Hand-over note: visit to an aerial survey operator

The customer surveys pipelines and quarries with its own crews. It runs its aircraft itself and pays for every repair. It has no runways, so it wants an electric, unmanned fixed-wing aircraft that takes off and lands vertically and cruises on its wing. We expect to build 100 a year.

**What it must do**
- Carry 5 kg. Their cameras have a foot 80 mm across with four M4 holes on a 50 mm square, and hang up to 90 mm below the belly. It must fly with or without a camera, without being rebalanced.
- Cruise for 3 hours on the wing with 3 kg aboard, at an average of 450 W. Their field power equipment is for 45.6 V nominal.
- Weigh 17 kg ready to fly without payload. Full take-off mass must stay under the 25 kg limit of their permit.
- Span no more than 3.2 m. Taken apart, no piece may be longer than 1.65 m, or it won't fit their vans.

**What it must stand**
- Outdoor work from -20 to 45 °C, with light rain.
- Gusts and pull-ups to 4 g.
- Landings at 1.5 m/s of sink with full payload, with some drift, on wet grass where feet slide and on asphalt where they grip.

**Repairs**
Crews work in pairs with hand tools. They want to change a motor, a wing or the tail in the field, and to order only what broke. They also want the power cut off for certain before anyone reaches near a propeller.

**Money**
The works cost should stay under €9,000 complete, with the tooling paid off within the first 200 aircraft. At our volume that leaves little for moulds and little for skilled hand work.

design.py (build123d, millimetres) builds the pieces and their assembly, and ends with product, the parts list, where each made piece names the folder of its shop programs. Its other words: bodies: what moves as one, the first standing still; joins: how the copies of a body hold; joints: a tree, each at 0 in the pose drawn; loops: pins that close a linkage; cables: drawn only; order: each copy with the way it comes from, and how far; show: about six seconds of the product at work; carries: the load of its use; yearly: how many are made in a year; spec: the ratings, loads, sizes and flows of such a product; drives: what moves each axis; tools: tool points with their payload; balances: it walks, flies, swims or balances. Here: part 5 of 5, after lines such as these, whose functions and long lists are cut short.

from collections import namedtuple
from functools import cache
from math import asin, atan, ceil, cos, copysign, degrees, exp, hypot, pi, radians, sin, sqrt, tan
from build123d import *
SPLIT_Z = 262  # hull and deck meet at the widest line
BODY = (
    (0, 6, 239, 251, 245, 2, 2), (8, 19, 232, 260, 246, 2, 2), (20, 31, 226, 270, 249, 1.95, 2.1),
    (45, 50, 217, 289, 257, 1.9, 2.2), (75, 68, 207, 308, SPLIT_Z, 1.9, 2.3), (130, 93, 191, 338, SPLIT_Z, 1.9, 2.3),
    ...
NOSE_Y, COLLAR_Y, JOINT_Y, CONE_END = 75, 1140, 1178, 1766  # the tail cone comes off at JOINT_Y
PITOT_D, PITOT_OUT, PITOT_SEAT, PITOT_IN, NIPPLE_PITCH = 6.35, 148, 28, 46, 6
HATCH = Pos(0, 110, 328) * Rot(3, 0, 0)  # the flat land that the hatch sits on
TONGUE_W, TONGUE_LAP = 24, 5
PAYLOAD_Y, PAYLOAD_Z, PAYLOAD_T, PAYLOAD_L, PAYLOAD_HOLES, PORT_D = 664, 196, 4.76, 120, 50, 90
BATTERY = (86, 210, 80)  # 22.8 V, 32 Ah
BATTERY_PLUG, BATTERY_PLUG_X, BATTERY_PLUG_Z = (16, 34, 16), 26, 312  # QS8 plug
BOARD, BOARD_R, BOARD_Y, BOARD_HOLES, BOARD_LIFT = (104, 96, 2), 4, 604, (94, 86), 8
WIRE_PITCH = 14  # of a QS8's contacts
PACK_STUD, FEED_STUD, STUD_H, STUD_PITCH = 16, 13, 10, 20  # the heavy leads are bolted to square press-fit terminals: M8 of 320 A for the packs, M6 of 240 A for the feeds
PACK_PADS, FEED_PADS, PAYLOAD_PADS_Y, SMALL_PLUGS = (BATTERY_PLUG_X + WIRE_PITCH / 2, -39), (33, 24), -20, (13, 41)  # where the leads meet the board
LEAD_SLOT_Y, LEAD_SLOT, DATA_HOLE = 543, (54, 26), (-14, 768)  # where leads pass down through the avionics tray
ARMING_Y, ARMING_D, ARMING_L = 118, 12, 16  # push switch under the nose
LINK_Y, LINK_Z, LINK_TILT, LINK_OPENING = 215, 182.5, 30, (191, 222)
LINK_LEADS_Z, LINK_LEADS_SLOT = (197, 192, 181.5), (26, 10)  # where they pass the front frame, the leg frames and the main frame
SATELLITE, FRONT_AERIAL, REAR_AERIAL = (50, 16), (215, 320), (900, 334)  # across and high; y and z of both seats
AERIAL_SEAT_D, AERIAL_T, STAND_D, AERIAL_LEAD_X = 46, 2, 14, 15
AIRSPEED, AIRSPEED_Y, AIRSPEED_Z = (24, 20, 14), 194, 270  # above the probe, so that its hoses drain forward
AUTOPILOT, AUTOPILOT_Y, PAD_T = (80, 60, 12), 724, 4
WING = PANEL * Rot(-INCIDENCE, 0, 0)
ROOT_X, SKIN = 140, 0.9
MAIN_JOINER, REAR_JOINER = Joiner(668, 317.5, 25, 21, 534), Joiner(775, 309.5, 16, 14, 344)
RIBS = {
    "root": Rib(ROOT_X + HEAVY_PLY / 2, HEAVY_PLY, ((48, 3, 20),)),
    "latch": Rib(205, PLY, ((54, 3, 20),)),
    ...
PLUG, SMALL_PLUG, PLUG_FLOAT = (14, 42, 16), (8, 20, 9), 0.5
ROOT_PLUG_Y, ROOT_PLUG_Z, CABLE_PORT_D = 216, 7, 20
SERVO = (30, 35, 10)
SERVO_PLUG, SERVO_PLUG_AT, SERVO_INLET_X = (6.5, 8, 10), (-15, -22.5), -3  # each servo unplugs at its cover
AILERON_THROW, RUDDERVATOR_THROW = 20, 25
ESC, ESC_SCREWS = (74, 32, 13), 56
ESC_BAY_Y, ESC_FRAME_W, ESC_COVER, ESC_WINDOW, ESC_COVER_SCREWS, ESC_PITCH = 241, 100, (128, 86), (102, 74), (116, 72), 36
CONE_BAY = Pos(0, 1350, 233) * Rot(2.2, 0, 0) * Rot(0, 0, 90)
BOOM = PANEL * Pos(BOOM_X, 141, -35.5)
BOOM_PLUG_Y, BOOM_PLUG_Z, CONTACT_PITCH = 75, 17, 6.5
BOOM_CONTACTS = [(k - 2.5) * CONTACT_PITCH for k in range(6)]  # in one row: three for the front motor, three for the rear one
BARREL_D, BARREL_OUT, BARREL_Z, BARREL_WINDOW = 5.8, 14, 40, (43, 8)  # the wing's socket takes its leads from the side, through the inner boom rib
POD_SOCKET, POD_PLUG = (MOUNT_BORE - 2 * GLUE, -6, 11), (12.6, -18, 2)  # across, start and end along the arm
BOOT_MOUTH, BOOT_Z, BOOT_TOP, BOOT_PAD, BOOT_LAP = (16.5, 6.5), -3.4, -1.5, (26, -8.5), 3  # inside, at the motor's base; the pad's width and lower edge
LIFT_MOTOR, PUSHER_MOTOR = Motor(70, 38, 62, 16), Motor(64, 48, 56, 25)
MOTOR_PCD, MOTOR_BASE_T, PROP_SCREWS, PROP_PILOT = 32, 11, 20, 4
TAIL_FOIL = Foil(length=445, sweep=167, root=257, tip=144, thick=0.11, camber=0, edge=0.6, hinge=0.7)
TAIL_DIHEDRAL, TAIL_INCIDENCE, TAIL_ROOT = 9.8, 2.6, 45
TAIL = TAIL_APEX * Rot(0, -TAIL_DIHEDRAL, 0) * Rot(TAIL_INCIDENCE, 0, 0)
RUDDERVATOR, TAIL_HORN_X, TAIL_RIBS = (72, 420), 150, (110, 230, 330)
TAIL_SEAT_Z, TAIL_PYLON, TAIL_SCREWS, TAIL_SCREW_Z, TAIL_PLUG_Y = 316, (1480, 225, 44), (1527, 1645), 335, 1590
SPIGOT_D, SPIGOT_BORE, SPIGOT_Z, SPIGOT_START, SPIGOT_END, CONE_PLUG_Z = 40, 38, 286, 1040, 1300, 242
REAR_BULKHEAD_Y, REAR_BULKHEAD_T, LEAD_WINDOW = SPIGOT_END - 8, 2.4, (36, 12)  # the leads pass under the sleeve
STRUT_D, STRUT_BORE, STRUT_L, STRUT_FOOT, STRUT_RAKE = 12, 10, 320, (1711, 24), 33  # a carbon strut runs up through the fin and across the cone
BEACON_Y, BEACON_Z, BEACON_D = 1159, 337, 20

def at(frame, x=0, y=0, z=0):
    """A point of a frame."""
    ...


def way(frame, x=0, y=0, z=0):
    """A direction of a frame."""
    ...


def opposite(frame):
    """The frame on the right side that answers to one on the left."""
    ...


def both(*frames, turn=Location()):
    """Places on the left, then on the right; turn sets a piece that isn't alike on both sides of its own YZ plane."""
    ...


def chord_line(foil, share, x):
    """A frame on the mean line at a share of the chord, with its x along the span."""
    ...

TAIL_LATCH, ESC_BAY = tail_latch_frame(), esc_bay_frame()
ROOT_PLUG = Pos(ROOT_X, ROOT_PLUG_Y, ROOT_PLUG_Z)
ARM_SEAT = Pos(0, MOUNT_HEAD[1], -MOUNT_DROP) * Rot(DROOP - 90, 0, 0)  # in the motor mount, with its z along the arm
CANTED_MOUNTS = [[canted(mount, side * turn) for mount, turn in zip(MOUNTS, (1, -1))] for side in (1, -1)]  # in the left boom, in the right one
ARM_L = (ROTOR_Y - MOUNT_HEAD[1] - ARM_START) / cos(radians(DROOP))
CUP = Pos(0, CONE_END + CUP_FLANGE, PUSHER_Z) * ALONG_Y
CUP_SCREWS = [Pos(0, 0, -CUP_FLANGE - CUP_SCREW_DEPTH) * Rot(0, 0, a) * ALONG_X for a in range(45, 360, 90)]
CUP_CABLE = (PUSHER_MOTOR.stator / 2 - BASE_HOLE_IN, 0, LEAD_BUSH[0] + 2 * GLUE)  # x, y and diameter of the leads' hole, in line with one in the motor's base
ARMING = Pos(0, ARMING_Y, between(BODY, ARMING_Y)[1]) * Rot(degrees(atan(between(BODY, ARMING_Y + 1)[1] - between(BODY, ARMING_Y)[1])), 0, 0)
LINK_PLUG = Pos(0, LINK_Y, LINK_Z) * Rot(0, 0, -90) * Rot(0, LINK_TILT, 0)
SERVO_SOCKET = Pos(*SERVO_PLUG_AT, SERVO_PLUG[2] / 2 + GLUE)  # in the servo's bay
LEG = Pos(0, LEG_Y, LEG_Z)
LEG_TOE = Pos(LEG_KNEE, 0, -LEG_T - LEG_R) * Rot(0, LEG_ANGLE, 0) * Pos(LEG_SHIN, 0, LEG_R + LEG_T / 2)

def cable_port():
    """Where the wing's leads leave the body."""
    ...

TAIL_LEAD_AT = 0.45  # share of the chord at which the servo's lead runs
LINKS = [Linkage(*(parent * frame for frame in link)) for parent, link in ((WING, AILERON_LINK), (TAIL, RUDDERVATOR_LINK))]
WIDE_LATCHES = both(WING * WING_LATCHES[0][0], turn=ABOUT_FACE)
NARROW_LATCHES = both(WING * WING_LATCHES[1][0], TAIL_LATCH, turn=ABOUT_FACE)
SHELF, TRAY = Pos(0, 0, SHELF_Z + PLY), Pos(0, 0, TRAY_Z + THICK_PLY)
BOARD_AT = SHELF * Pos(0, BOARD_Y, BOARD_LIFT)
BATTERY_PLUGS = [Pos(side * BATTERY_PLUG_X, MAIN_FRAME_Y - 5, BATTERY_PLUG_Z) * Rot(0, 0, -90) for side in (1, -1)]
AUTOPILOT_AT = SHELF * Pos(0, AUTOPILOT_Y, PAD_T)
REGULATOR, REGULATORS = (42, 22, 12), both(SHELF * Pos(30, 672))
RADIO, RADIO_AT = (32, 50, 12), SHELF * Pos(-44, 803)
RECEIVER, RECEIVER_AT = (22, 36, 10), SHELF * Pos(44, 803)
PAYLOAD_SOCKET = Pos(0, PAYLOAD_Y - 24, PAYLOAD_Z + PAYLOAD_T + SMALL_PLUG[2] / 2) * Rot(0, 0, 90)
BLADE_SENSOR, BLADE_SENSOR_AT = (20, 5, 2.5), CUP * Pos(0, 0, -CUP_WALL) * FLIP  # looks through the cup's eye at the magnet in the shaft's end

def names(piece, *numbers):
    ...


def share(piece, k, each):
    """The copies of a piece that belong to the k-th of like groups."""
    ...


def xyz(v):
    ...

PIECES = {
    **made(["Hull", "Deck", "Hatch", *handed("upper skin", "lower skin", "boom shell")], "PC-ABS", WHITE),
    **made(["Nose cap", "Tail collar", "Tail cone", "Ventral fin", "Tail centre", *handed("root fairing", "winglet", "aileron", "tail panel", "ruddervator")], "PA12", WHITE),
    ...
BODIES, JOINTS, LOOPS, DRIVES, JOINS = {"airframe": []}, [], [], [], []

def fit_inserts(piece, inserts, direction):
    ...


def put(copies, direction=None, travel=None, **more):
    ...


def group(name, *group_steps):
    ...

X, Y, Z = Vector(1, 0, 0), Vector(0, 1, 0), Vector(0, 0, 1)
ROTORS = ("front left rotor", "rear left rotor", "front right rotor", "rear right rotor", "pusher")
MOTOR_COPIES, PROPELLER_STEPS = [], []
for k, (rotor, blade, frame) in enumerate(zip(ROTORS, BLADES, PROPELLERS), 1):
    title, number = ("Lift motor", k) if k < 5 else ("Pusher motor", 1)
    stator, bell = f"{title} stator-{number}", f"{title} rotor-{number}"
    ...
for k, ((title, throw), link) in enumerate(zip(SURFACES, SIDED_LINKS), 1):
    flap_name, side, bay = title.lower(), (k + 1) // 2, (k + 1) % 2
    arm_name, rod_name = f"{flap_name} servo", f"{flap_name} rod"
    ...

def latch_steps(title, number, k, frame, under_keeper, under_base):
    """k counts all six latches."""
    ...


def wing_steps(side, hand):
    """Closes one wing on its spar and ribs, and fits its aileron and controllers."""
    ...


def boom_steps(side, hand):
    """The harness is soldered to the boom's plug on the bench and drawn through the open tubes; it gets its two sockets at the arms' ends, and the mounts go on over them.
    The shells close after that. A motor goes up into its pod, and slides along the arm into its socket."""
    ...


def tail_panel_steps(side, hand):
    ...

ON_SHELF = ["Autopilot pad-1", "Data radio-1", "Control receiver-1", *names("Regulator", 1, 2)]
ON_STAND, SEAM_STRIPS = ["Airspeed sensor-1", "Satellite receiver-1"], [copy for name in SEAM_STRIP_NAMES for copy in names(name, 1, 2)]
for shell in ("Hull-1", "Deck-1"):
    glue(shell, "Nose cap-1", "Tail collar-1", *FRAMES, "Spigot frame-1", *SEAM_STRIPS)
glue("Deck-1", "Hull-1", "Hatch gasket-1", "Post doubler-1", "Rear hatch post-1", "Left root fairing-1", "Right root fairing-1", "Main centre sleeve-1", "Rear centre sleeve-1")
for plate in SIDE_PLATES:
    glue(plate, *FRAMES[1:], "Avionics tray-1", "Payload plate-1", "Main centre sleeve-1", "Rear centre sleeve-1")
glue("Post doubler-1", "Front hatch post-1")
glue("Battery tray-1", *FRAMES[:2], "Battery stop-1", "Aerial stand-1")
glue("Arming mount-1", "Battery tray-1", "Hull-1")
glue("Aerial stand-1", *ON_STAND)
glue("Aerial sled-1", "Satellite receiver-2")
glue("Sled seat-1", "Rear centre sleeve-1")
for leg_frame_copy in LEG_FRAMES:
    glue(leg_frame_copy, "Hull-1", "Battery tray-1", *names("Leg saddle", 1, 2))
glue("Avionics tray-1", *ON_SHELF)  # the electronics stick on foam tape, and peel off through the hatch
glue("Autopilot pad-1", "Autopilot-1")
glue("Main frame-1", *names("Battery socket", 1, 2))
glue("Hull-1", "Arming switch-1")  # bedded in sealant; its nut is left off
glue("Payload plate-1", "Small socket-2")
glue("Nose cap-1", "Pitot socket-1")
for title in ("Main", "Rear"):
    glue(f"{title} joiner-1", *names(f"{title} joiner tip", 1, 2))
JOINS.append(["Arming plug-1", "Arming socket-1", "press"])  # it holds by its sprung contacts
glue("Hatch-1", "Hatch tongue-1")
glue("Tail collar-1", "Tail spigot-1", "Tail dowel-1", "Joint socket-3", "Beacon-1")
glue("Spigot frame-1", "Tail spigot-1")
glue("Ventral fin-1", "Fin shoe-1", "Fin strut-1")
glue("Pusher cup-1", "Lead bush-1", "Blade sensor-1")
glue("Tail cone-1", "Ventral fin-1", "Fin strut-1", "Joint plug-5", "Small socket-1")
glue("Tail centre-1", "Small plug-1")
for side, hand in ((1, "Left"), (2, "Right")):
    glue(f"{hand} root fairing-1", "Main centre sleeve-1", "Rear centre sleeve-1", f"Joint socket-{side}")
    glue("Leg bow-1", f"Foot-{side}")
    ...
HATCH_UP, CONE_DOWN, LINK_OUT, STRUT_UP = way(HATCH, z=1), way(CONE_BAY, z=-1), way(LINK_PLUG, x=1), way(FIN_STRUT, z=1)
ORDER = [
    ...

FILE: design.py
    group("chassis", put("Side plate-1"), put("Payload plate-1", -X, 10), put("Small socket-2", Z, 20), put("@shelf", -X, 10), put("Side plate-2", -X, 10), put("Main frame-1", -Y, 10),
          put("Rear frame-1", Y, 10), put("Battery tray-1", -Y, 10), put("Battery stop-1", Z, 10), put("Front frame-1", -Z, 160), put("@leg mount", -Z, 60),
          put(names("Battery socket", 1, 2), -Y, 20), put("Arming mount-1", -Z, 20), fit_inserts("Arming mount-1", names("Cover insert", 29, 30), LINK_OUT), put("Aerial stand-1", Z, 20)),
    put("@chassis", Z, 120), put("Arming socket-1", LINK_OUT, 50), put(names("Cover screw, nylon patch lock", 29, 30), LINK_OUT, 25),
    put([*ON_SHELF, "Satellite receiver-1"], Z, 110), put("Airspeed sensor-1", -Y, 30), put("Autopilot-1", Z, 110),
    group("nose", put("Nose cap-1"), put("Pitot socket-1", Y, PITOT_IN)), put("@nose", Z, 70),
    group("collar", put("Tail collar-1"), put("Tail spigot-1", Y, 145), put(["Tail dowel-1", "Joint socket-3"], Y, 20), put("Spigot frame-1", -Y, 10), put("Beacon-1", Z, 10)),
    put("@collar", Z, 70), put(SEAM_STRIPS, Z, 30),
    group("deck", put("Deck-1"), put("Post doubler-1", -HATCH_UP, 20), put(["Front hatch post-1", "Rear hatch post-1"], -HATCH_UP, 60), put("Hatch gasket-1", HATCH_UP, 60)), put("@deck", Z, 140),
    put(["Main centre sleeve-1", "Rear centre sleeve-1"], X, 2 * ROOT_X), put("Left root fairing-1", X, 80), put("Right root fairing-1", -X, 80),
    put("Joint socket-1", way(WING, x=1), 20), put("Joint socket-2", way(opposite(WING), x=-1), 20),
    group("sled seat", put("Sled seat-1"), fit_inserts("Sled seat-1", ["Cover insert-31"], Z)), put("@sled seat", path=[[0, 0, 10], [0, -30, 0], [0, 0, 50]]),
    group("sled", put("Aerial sled-1"), put("Satellite receiver-2", Z, 25)), put("@sled", path=[[0, -180, 0], [0, 0, 60]]), put("Cover screw, nylon patch lock-31", Z, 40),
    put("Leg bow-1", -Z, 40), *(put(f"Foot-{side}", way(both(LEG * LEG_TOE)[side - 1], x=s), 15) for side, s in ((1, 1), (2, -1))),
    *(step for side in (1, 2) for step in (group(f"leg clamp {side}", put(f"Leg clamp-{side}"), put(f"Leg pad-{2 * side}", Z, 10)), put(f"@leg clamp {side}", -Z, 25))),
    put(share("Leg screw, thread lock", 1, 4), -Z, 25), put("Leg cover-1", -Z, 20), put(names("Leg cover screw, nylon patch lock", 1, 2), -Z, 20),
    group("tail cone", put("Tail cone-1"), put("Fin strut-1", -STRUT_UP, 80), put("Ventral fin-1", -STRUT_UP, STRUT_L), put("Fin shoe-1", -Z, 10), put("Joint plug-5", -Y, 20), put("Small socket-1", Z, 12),
          fit_inserts("Tail cone-1", names("Tail insert", 1, 2), Z), fit_inserts("Tail cone-1", names("Cover insert", 25, 26, 27, 28), CONE_DOWN),
          group("pusher controller", put("Pusher controller cover-1"), put("Pusher controller-1", -CONE_DOWN, 20), put(names("Unit screw, thread lock", 17, 18), CONE_DOWN, 10)),
          put("@pusher controller", CONE_DOWN, 30), put(names("Cover screw, nylon patch lock", 25, 26, 27, 28), CONE_DOWN, 12),
          group("pusher motor", put("Pusher cup-1"), put("Lead bush-1", Y, 10), put(MOTOR_COPIES[4], Y, 20), put(share("Motor screw, thread lock", 5, 4), -Y, 25), put("Blade sensor-1", -Y, 15)), put("@pusher motor", Y, 25),
          *(put(f"Cup screw, thread lock-{k}", way(CUP * place, z=1), 10) for k, place in enumerate(CUP_SCREWS, 1))),
    put("@tail cone", Y, 130), *(step for k in (2, 4) for step in latch_steps("Narrow", k, k + 2, NARROW_LATCHES[k - 1], "Tail collar-1", "Tail cone-1")),
    group("tail", put("Tail centre-1"), put("Small plug-1", -Z, 12), *tail_panel_steps(1, "Left"), *tail_panel_steps(2, "Right")),
    put("@tail", Z, 30), put(names("Tail screw, nylon patch lock", 1, 2), Z, 40),
    *(step for title, travel in (("Main", 700), ("Rear", 500)) for step in (
        group(f"{title} joiner", put(f"{title} joiner-1"), put(f"{title} joiner tip-1", X, 12), put(f"{title} joiner tip-2", -X, 12)), put(f"@{title} joiner", X, travel))),
    *(step for side, hand in ((1, "Left"), (2, "Right")) for step in (
        wing_steps(side, hand), put(f"@{hand} wing", (3 - 2 * side) * X, MAIN_JOINER.reach - ROOT_X + 10),
        *latch_steps("Wide", side, side, WIDE_LATCHES[side - 1], f"{hand} root fairing-1", f"Latch bearer-{2 * side - 1}"),
        *latch_steps("Narrow", 2 * side - 1, 2 * side + 1, NARROW_LATCHES[2 * side - 2], f"{hand} root fairing-1", f"Latch bearer-{2 * side}"),
        boom_steps(side, hand), put(f"@{hand} boom", way(both(BOOM)[side - 1], z=-1), 30), put(share("Boom screw, nylon patch lock", side, 2), way(both(BOOM)[side - 1], z=1), 45))),
    put("Battery-1", Z, 150), put("Battery-2", Z, 150), put(names("Battery strap", 1, 2), in_place="tied"), put(names("Battery plug", 1, 2), -Y, 12),
    group("hatch", put("Hatch-1"), put("Hatch tongue-1", -HATCH_UP, 20)),
    put("@hatch", path=[xyz(way(HATCH, y=TONGUE_LAP + 0.5)), xyz(HATCH_UP * 60)]), put(names("Hatch screw", 1, 2), HATCH_UP, 12),
    put("Port cover-1", -Z, 40), put(names("Port screw, nylon patch lock", 1, 2), -Z, 40), *PROPELLER_STEPS,
    put("Pitot probe-1", -Y, 30), put("Arming plug-1", LINK_OUT, 40),
]


def cores(kind, *corners, pitch=0, across=X, bundle=False):
    """Cables side by side, or three in a bundle, along corners, which are rounded to more than three diameters."""
    d, *finishes = kind
    points = [Vector(corner) for corner in corners]
    ways = [(b - a).normalized() for a, b in zip(points, points[1:])]
    width, cables = pitch * (len(finishes) - 1), []
    for k, finish in enumerate(finishes):
        side, shift = across, k * pitch - width / 2
        if bundle:
            side, shift = across.rotate(Axis((0, 0, 0), ways[0]), 120 * k), d / sqrt(3)
        through = [(points[0] + side * shift, ways[0])]
        for corner, a, b in zip(points[1:], ways, ways[1:]):
            angle = a.get_angle(b)
            reach = max((3.1 * d + shift if bundle else 3.3 * d + abs(side.dot((b - a).normalized())) * width / 2) * tan(radians(angle / 2)), d)
            through.append((corner - a * reach + side * shift, a))
            side = side.rotate(Axis((0, 0, 0), a.cross(b)), angle)
            through.append((corner + b * reach + side * shift, b))
        through.append((points[-1] + side * shift, ways[-1]))
        cables.append({"d": d, "finish": finish, "through": [["airframe", xyz(p), xyz(v)] for p, v in through]})
    return cables


def both_sides(*cables):
    flip = lambda v: [-v[0], *v[1:]]
    return [*cables, *({**cable, "through": [[on, flip(p), flip(v)] for on, p, v in cable["through"]]} for cable in cables)]


def within(frame, *points):
    return [at(frame, *p) for p in points]


RED, BLACK = "red rubber", "black rubber"
PACK_LEADS, MAINS, FEEDS, PHASES = (7.5, BLACK, RED), (6, BLACK, RED), (5, BLACK, RED), (5, BLACK, BLACK, BLACK)  # 6, 8, 10 and 10 AWG in silicone
LOOM, LEAD, SERVO_LEAD, HOSE = (4, "grey rubber"), (3, "grey rubber"), (1.4, "brown rubber", RED, "orange rubber"), (5, "clear", "clear")
BOARD_TOP, PACK_TOP, SIGNAL_Z = BOARD_AT.position.Z + BOARD[2], TRAY.position.Z + BATTERY[2], AUTOPILOT_AT.position.Z + AUTOPILOT[2] / 2
PILOT_FRONT, PILOT_REAR, FEED_Y = AUTOPILOT_Y - AUTOPILOT[1] / 2, AUTOPILOT_Y + AUTOPILOT[1] / 2, BOARD_Y + FEED_PADS[1]
LUG_Z, STUDS_Y = BOARD_TOP + STUD_H + MAINS[0] / 2, BOARD_Y + PACK_PADS[1]
SERVO_INLET = [at(SERVO_SOCKET, -SERVO_PLUG[0] - ahead, 0, 2) for ahead in (6, 0)]  # in the bay: the way over an insert's boss into the socket's back


def pack_cables(frame):
    """From a pack to its plug; from the socket's outer contact to the board, and from its inner one to the arming socket."""
    x, y, z = frame.position
    side, d, back = copysign(1, x), PACK_LEADS[0], y + BATTERY_PLUG[0]
    outer, inner, drop, link = x + side * WIRE_PITCH / 2, x - side * WIRE_PITCH / 2, back + 26, side * WIRE_PITCH / 2
    high, middle, low = LINK_LEADS_Z
    rise = (high - LINK_Z) / sin(radians(LINK_TILT))
    return [*cores(PACK_LEADS, (x, y - 45, PACK_TOP), (x, y - 45, z), (x, y - BATTERY_PLUG[0], z), pitch=WIRE_PITCH),
            *cores((d, RED if side > 0 else BLACK), (outer, back, z), (outer, STUDS_Y, z), (outer, STUDS_Y, BOARD_TOP + STUD_H)),
            *cores((d, BLACK if side > 0 else RED), (inner, back, z), (inner, drop, z), (inner, drop, low), (inner, 490, low), (link, 420, middle),
                   (link, 330, middle), (link, 280, high), *within(LINK_PLUG, (-rise, link), (-BATTERY_PLUG[0], link)))]


def root_cables():
    """From the board and the autopilot, under the main sleeve and through the flank, to the left root socket."""
    _, y, z = cable_port().position
    end, cables = at(WING * ROOT_PLUG, -PLUG[0]).X, []
    for finish, side in ((RED, 1), (BLACK, -1)):
        x = FEED_PADS[0] + side * STUD_PITCH / 2
        cables += cores((MAINS[0], finish), (x, FEED_Y, LUG_Z), (x, 650, LUG_Z), (x, 690, 292), (x, y - 4 * side, z + 1), (end, y - 4 * side, z + 1))
    return cables + cores(LOOM, (30, y + 2, SIGNAL_Z + 2), (30, y + 2, z - 6), (end, y + 2, z - 6))


def wing_cables():
    """From the root plug to both lift controllers and the aileron servo, and from the controllers to the boom's socket."""
    start, cables, across = ROOT_X + PLUG[0], [], way(WING, y=1)
    for side in (-1, 1):
        y, bay = ROOT_PLUG_Y + 10 * side, WING * ESC_BAY * Pos(0, side * ESC_PITCH / 2, 8)
        cables += cores(FEEDS, *within(WING, (start, y, 4), (351, y, 4)), *within(bay, (-ESC[0] / 2 - 14,), (-ESC[0] / 2,)), pitch=7, across=across)
        cables += cores(LEAD, *within(WING, (start, y, 7), (351, y, 7)), *within(bay, (-ESC[0] / 2 - 14, 0, 3), (-ESC[0] / 2, 0, 3)))
        barrels = BOOM * Pos(-BARREL_OUT, BOOM_PLUG_Y + side * BOOM_CONTACTS[4], BARREL_Z)
        cables += cores(PHASES, *within(bay, (ESC[0] / 2,), (ESC[0] / 2 + 16.5,)), *within(barrels, (-16.5,), (0,)), pitch=CONTACT_PITCH, across=across)
    holes = [(RIBS[name].x, *RIBS[name].holes[k][:2]) for name, k in (("outer boom", -1), ("aileron", -1), ("servo", 1))]
    return cables + cores(SERVO_LEAD, *within(WING, (start, 232, 12), (350, 232, 12), (400, holes[0][1], 14), (478, holes[0][1], 14), (492, *holes[0][1:]), *holes),
                          *within(LINKS[0].bay, *SERVO_INLET), pitch=1.4, across=across)


def servo_cables(link):
    """A servo's own lead, to its plug."""
    back = at(SERVO_SOCKET, SERVO_PLUG[0])
    return cores(SERVO_LEAD, *within(link.bay, back, (SERVO_INLET_X, back.Y, back.Z), (SERVO_INLET_X, -SERVO[1] / 2, back.Z)), pitch=1.4, across=way(link.bay, z=1))


def boom_cables(mount, end):
    """The boom's harness, from three contacts of its plug down into the beam and along an arm to the pod's socket; and the motor's own leads, in their boot."""
    d, cables, seat = PHASES[0], [], BOOM * mount * ARM_SEAT
    for k, (turn, x) in enumerate(((-90, 0), (30, d), (150, -d))):  # in the beam they lie one over another, in the arm as a bundle, at the motor side by side
        y, z, spot = BOOM_PLUG_Y + end * BOOM_CONTACTS[-1 - k], BOOM_PLUG_Z - (3.1 + k) * d, Rot(0, 0, turn) * Pos(d / sqrt(3), 0)
        down, along = way(BOOM, z=-1), way(BOOM, y=end)
        harness = [(at(BOOM, 0, y, BOOM_PLUG_Z), down), (at(BOOM, 0, y, z + 3.1 * d), down), (at(BOOM, 0, y + end * 3.1 * d, z), along)][k == 0:]
        harness += [(at(seat * spot, z=place), way(seat, z=-1)) for place in (ARM_L, POD_SOCKET[2])]
        cup, inlet = at(seat * spot, z=POD_PLUG[1]), at(BOOM * mount, x, sqrt((LIFT_MOTOR.stator / 2) ** 2 - x * x), BOOT_Z)
        lead = [(place, (inlet - cup).normalized()) for place in (cup, inlet)]
        cables += [{"d": d, "finish": PHASES[1 + k], "through": [["airframe", xyz(p), xyz(v)] for p, v in run]} for run in (harness, lead)]
    return cables


def tail_cables():
    socket, plug, z = JOINT_Y - PLUG[0], JOINT_Y + PLUG[0], CONE_PLUG_Z
    front, rear = within(CONE_BAY, (-ESC[0] / 2, 0, 8), (ESC[0] / 2, 0, 8))
    cup, top = at(CUP, *CUP_CABLE[:2], MOTOR_BASE_T), TAIL_SEAT_Z + SMALL_PLUG[0]
    lead_holes = [at(TAIL * chord_line(TAIL_FOIL, TAIL_LEAD_AT, x)) for x in (TAIL_ROOT - 10, TAIL_RIBS[0])]
    feed = lambda stud, x: [(stud, STUDS_Y, LUG_Z), (stud, LEAD_SLOT_Y - 3, LUG_Z), (stud, LEAD_SLOT_Y - 3, 236), (stud, 590, 236), (x, 630, 236), (x, 1000, 236), (x, 1100, z), (x, socket, z)]
    return [*(cable for side, finish in ((1, RED), (-1, BLACK)) for cable in cores((MAINS[0], finish), *feed(side * STUD_PITCH / 2, side * MAINS[0] / 2))),
            *cores(LOOM, (24, PILOT_REAR, SIGNAL_Z + 3), (24, 764, SIGNAL_Z + 3), (24, 786, 286), (24, 845, 286), (30, 980, z + 2), (16, 1120, z), (16, socket, z)),
            *cores(FEEDS, (0, plug, z), front, pitch=WIRE_PITCH), *cores(LEAD, (0, plug, z), front),
            *cores(PHASES, rear, (0, 1405, 244), (cup.X, 1480, cup.Z), cup, bundle=True),
            *cores(LEAD, *within(CONE_BAY, (ESC[0] / 2, 10, 8)), (-10, 1405, 244), (-cup.X, 1480, cup.Z - 5), (-cup.X, 1705, cup.Z - 5), (0, 1742, cup.Z), at(BLADE_SENSOR_AT, z=BLADE_SENSOR[1])),
            *cores(LOOM, (16, plug, z), (12, REAR_BULKHEAD_Y, z), (12, 1340, cup.Z), (-cup.X, 1440, cup.Z), (-cup.X, 1565, cup.Z), (0, TAIL_PLUG_Y, 290), (0, TAIL_PLUG_Y, TAIL_SEAT_Z - SMALL_PLUG[0])),
            *both_sides(*cores(SERVO_LEAD, (2, TAIL_PLUG_Y, top), (2, TAIL_PLUG_Y, top + 10), *lead_holes, *within(LINKS[1].bay, *SERVO_INLET), pitch=1.4, across=Y))]


def avionics_cables():
    x, y, z = SMALL_PLUGS[0], BOARD_Y + SMALL_PLUGS[1], SIGNAL_Z
    regulator, sensor, payload = REGULATORS[0].position, AIRSPEED_Z + AIRSPEED[2] / 2, PAYLOAD_SOCKET.position
    forward = lambda s: [(s * AUTOPILOT[0] / 2, 704, z), (s * 56, 704, z), (s * 56, 655, z), (s * 56, 625, 292), (s * 94, 560, 285), (s * 94, 500, SPLIT_Z), (s * 94, 255, SPLIT_Z)]
    aft = lambda kind, x, end, height=z: cores(kind, (x, PILOT_REAR, height), (x, end, height))
    return [*both_sides(*cores(LOOM, (x, y, BOARD_TOP), (x, y, 292), (x, regulator.Y, 292), (x, regulator.Y, regulator.Z + REGULATOR[2])),
                        *cores(LEAD, (x, regulator.Y + REGULATOR[1] / 2, z - 2), (x, PILOT_FRONT, z - 2))),
            *cores(LEAD, (0, y, BOARD_TOP), (0, y, 286), (0, 664, 286), (0, 682, z), (0, PILOT_FRONT, z)),
            *cores(LEAD, *forward(1), (AERIAL_LEAD_X, FRONT_AERIAL[0], SPLIT_Z), (AERIAL_LEAD_X, *FRONT_AERIAL)),
            *cores(LEAD, *forward(-1), (-45, AIRSPEED_Y, sensor), (-AIRSPEED[0] / 2, AIRSPEED_Y, sensor)),
            *cores(LEAD, *(Vector(p) - 3 * Z for p in forward(-1)), (-30, 150, 232), at(ARMING, z=ARMING_L + 20), at(ARMING, z=ARMING_L)),
            *cores(HOSE, (0, PITOT_IN, BODY[0][4]), (0, 70, BODY[0][4]), (0, 160, sensor), (0, AIRSPEED_Y - AIRSPEED[1] / 2, sensor), pitch=NIPPLE_PITCH),
            *aft(LEAD, -34, RADIO_AT.position.Y - RADIO[1] / 2, z - 2), *aft(LEAD, 36, RECEIVER_AT.position.Y - RECEIVER[1] / 2, z - 3),
            *cores(LEAD, (10, PILOT_REAR, z), (10, 764, z), (10, 764, REAR_AERIAL[1] + 6), (10, REAR_AERIAL[0] - 23, REAR_AERIAL[1] + 6)),
            *cores(LEAD, (-22, PILOT_REAR, z + 4), (-22, 764, z + 4), (-22, 786, 286), (-22, 845, 286), (0, 1000, 318), (0, BEACON_Y, 318), (0, BEACON_Y, BEACON_Z - 5.5)),
            *cores(LOOM, (0, BOARD_Y + PAYLOAD_PADS_Y, BOARD_TOP), (0, BOARD_Y + PAYLOAD_PADS_Y, 300), (0, LEAD_SLOT_Y, 300), (0, LEAD_SLOT_Y, payload.Z), at(PAYLOAD_SOCKET, -SMALL_PLUG[0])),
            *cores(LEAD, (DATA_HOLE[0], PILOT_REAR, z), (*DATA_HOLE, z), (*DATA_HOLE, 224), (0, 690, 224), (0, payload.Y - 4, 224), (0, payload.Y - 4, payload.Z + SMALL_PLUG[2] / 2))]


# Rails. Bus: two 22.8 V packs in series through the arming plug, 45.6 V (52.2 V full), on 6 AWG, guarded by the packs' own protection.
#   It gives 10 A on the wing and, with the full payload, 84 A in hover and for 15 s 167 A in transition (hover and the pusher's 83 A; 181 A when the packs are down to 42 V).
#   All five motors at their peak would draw 330 A, and the controllers would pass 420: the autopilot reads the board's shunts and holds the sum to 300 A, for 10 s.
#   The board's terminals bear 320 A at the packs and 240 A at each feed; a wing draws 160 A at most.
#   Avionics: 5.3 V 10 A from the left regulator. Servos: 7.4 V 10 A from the right regulator. Each regulator has its fuse, in a holder on the power board.
# Lift motors: an 80 A controller each, in the wing's bay; 8 AWG from the board to the root plug, 10 AWG on to each controller, three 10 AWG phases (40 A in hover,
#   80 A at the peak) through the boom's plug, beam and arm to a plug in the pod. Pusher: a 100 A controller in the tail cone, fed alike through the cone's plug. All five run sensorless and brake electrically; the pusher's controller also reads its shaft's angle, and parks the blades level.
# Servos (with their own encoders) and controllers take their signals from the autopilot, through the grey looms and the same plugs; each servo has a plug of its own on its cover.
# Satellite receivers, airspeed sensor, current sensor, arming switch, data radio, control receiver and beacon: a lead each to the autopilot.
# The payload's socket has a fused feed from the board on two pins, and a serial line, the trigger and its time mark from the autopilot on four.
# The heavy leads end in ring lugs on the board, each in its own cell of the guard, and each pair is twisted.
#   The controllers' leads have bullet plugs, and they and the servos' harness have 60 of slack, so that a cover drops clear. Lugs, twist, slack and ties aren't drawn
# Stop: pulling the arming plug opens the bus and so cuts all drives; it goes in last, after hatch and propellers.
#   Both times the hand passes between the front rotors' discs, so a contactor must cut the bus first; this model doesn't have it yet.
#   With the bus live, the arming switch beside it and the radio's kill command have the autopilot stop all five motors.
CABLES = [
    *(cable for frame in BATTERY_PLUGS for cable in pack_cables(frame)),
    *both_sides(*root_cables(), *wing_cables(), *boom_cables(CANTED_MOUNTS[0][0], -1), *boom_cables(CANTED_MOUNTS[0][1], 1), *servo_cables(LINKS[0]), *servo_cables(LINKS[1])),
    *tail_cables(), *avionics_cables(),
]

PAYLOAD_KG = 5
LIFT_TURNS = dict(zip(ROTORS, (-1, 1, 1, -1)))  # diagonal rotors turn alike
spin = lambda turns: {rotor: 360 * turns * hand for rotor, hand in LIFT_TURNS.items()}
steer = lambda roll, pitch, yaw: {"left aileron": roll * AILERON_THROW, "right aileron": -roll * AILERON_THROW,
                                  "left ruddervator": (pitch + yaw) * RUDDERVATOR_THROW, "right ruddervator": (pitch - yaw) * RUDDERVATOR_THROW}

product = {
    "name": "Electric VTOL fixed-wing UAV (survey drone)",
    "yearly": 100,
    "pieces": PIECES,
    "bodies": BODIES,
    "joins": JOINS,
    "joints": JOINTS,
    "loops": LOOPS,
    "drives": DRIVES,
    "tools": [{"on": "Payload plate-1", "at": [0, PAYLOAD_Y, PAYLOAD_Z], "payload_kg": PAYLOAD_KG}],
    "carries": [{"on": ["Payload plate-1"], "newtons": round(9.81 * PAYLOAD_KG)}],
    "balances": True,
    "cables": CABLES,
    "order": ORDER,
    "show": [
        {"move": spin(4), "seconds": 1.5, "steady": True},
        {"move": {**spin(7), "pusher": -360 * 3}, "seconds": 1.2, "steady": True},
        {"move": {"pusher": -360 * 6, **steer(1, 1, 0)}, "seconds": 0.9, "steady": True},
        {"move": {"pusher": -360 * 9, **steer(-1, -1, 0)}, "seconds": 0.9, "steady": True},
        {"move": {"pusher": -360 * 12, **steer(0, 0, 1)}, "seconds": 0.9, "steady": True},
        {"move": {**spin(10), "pusher": -360 * 13, **steer(0, 0, 0)}, "seconds": 1.1, "steady": True},
    ],
    "spec": {"size": [3200, None, None], "grams": 17000, "use": "outdoor", "celsius": [-20, 45],
             "volts": 45.6, "watts": 450, "run_hours": 3,
             "loads": [{"on": "Payload plate-1", "newtons": round(9.2 * 9.81 * PAYLOAD_KG), "way": [0, 0, -1]},  # the payload in a landing at 1.5 m/s, 9.2 g
                       {"on": "Foot-1", "newtons": 250, "way": [0, 0, 1]}, {"on": "Foot-2", "newtons": 840, "way": [0.35, 0, 0.94]},  # that landing on a foot that slides, and on one that grips
                       {"on": "Foot-1", "newtons": 1040, "way": [-0.45, 0, 0.89]},  # on one that can't spread at all
                       {"on": "Fin shoe-1", "newtons": 470, "way": [0.2, 0, 0.98]},  # and on the fin, with drift: what the cone carries on to the body
                       {"on": "Motor mount-1", "newtons": 125, "way": [0, 0, 1]}, {"on": "Motor mount-2", "newtons": 125, "way": [0, 0, 1]},  # full thrust
                       {"on": "Aileron rib-1", "newtons": 250, "way": [0, 0, 1]},  # the lift outboard of a boom at 4 g
                       {"on": "Pusher cup-1", "newtons": 120, "way": [0, -1, 0]}]},
}
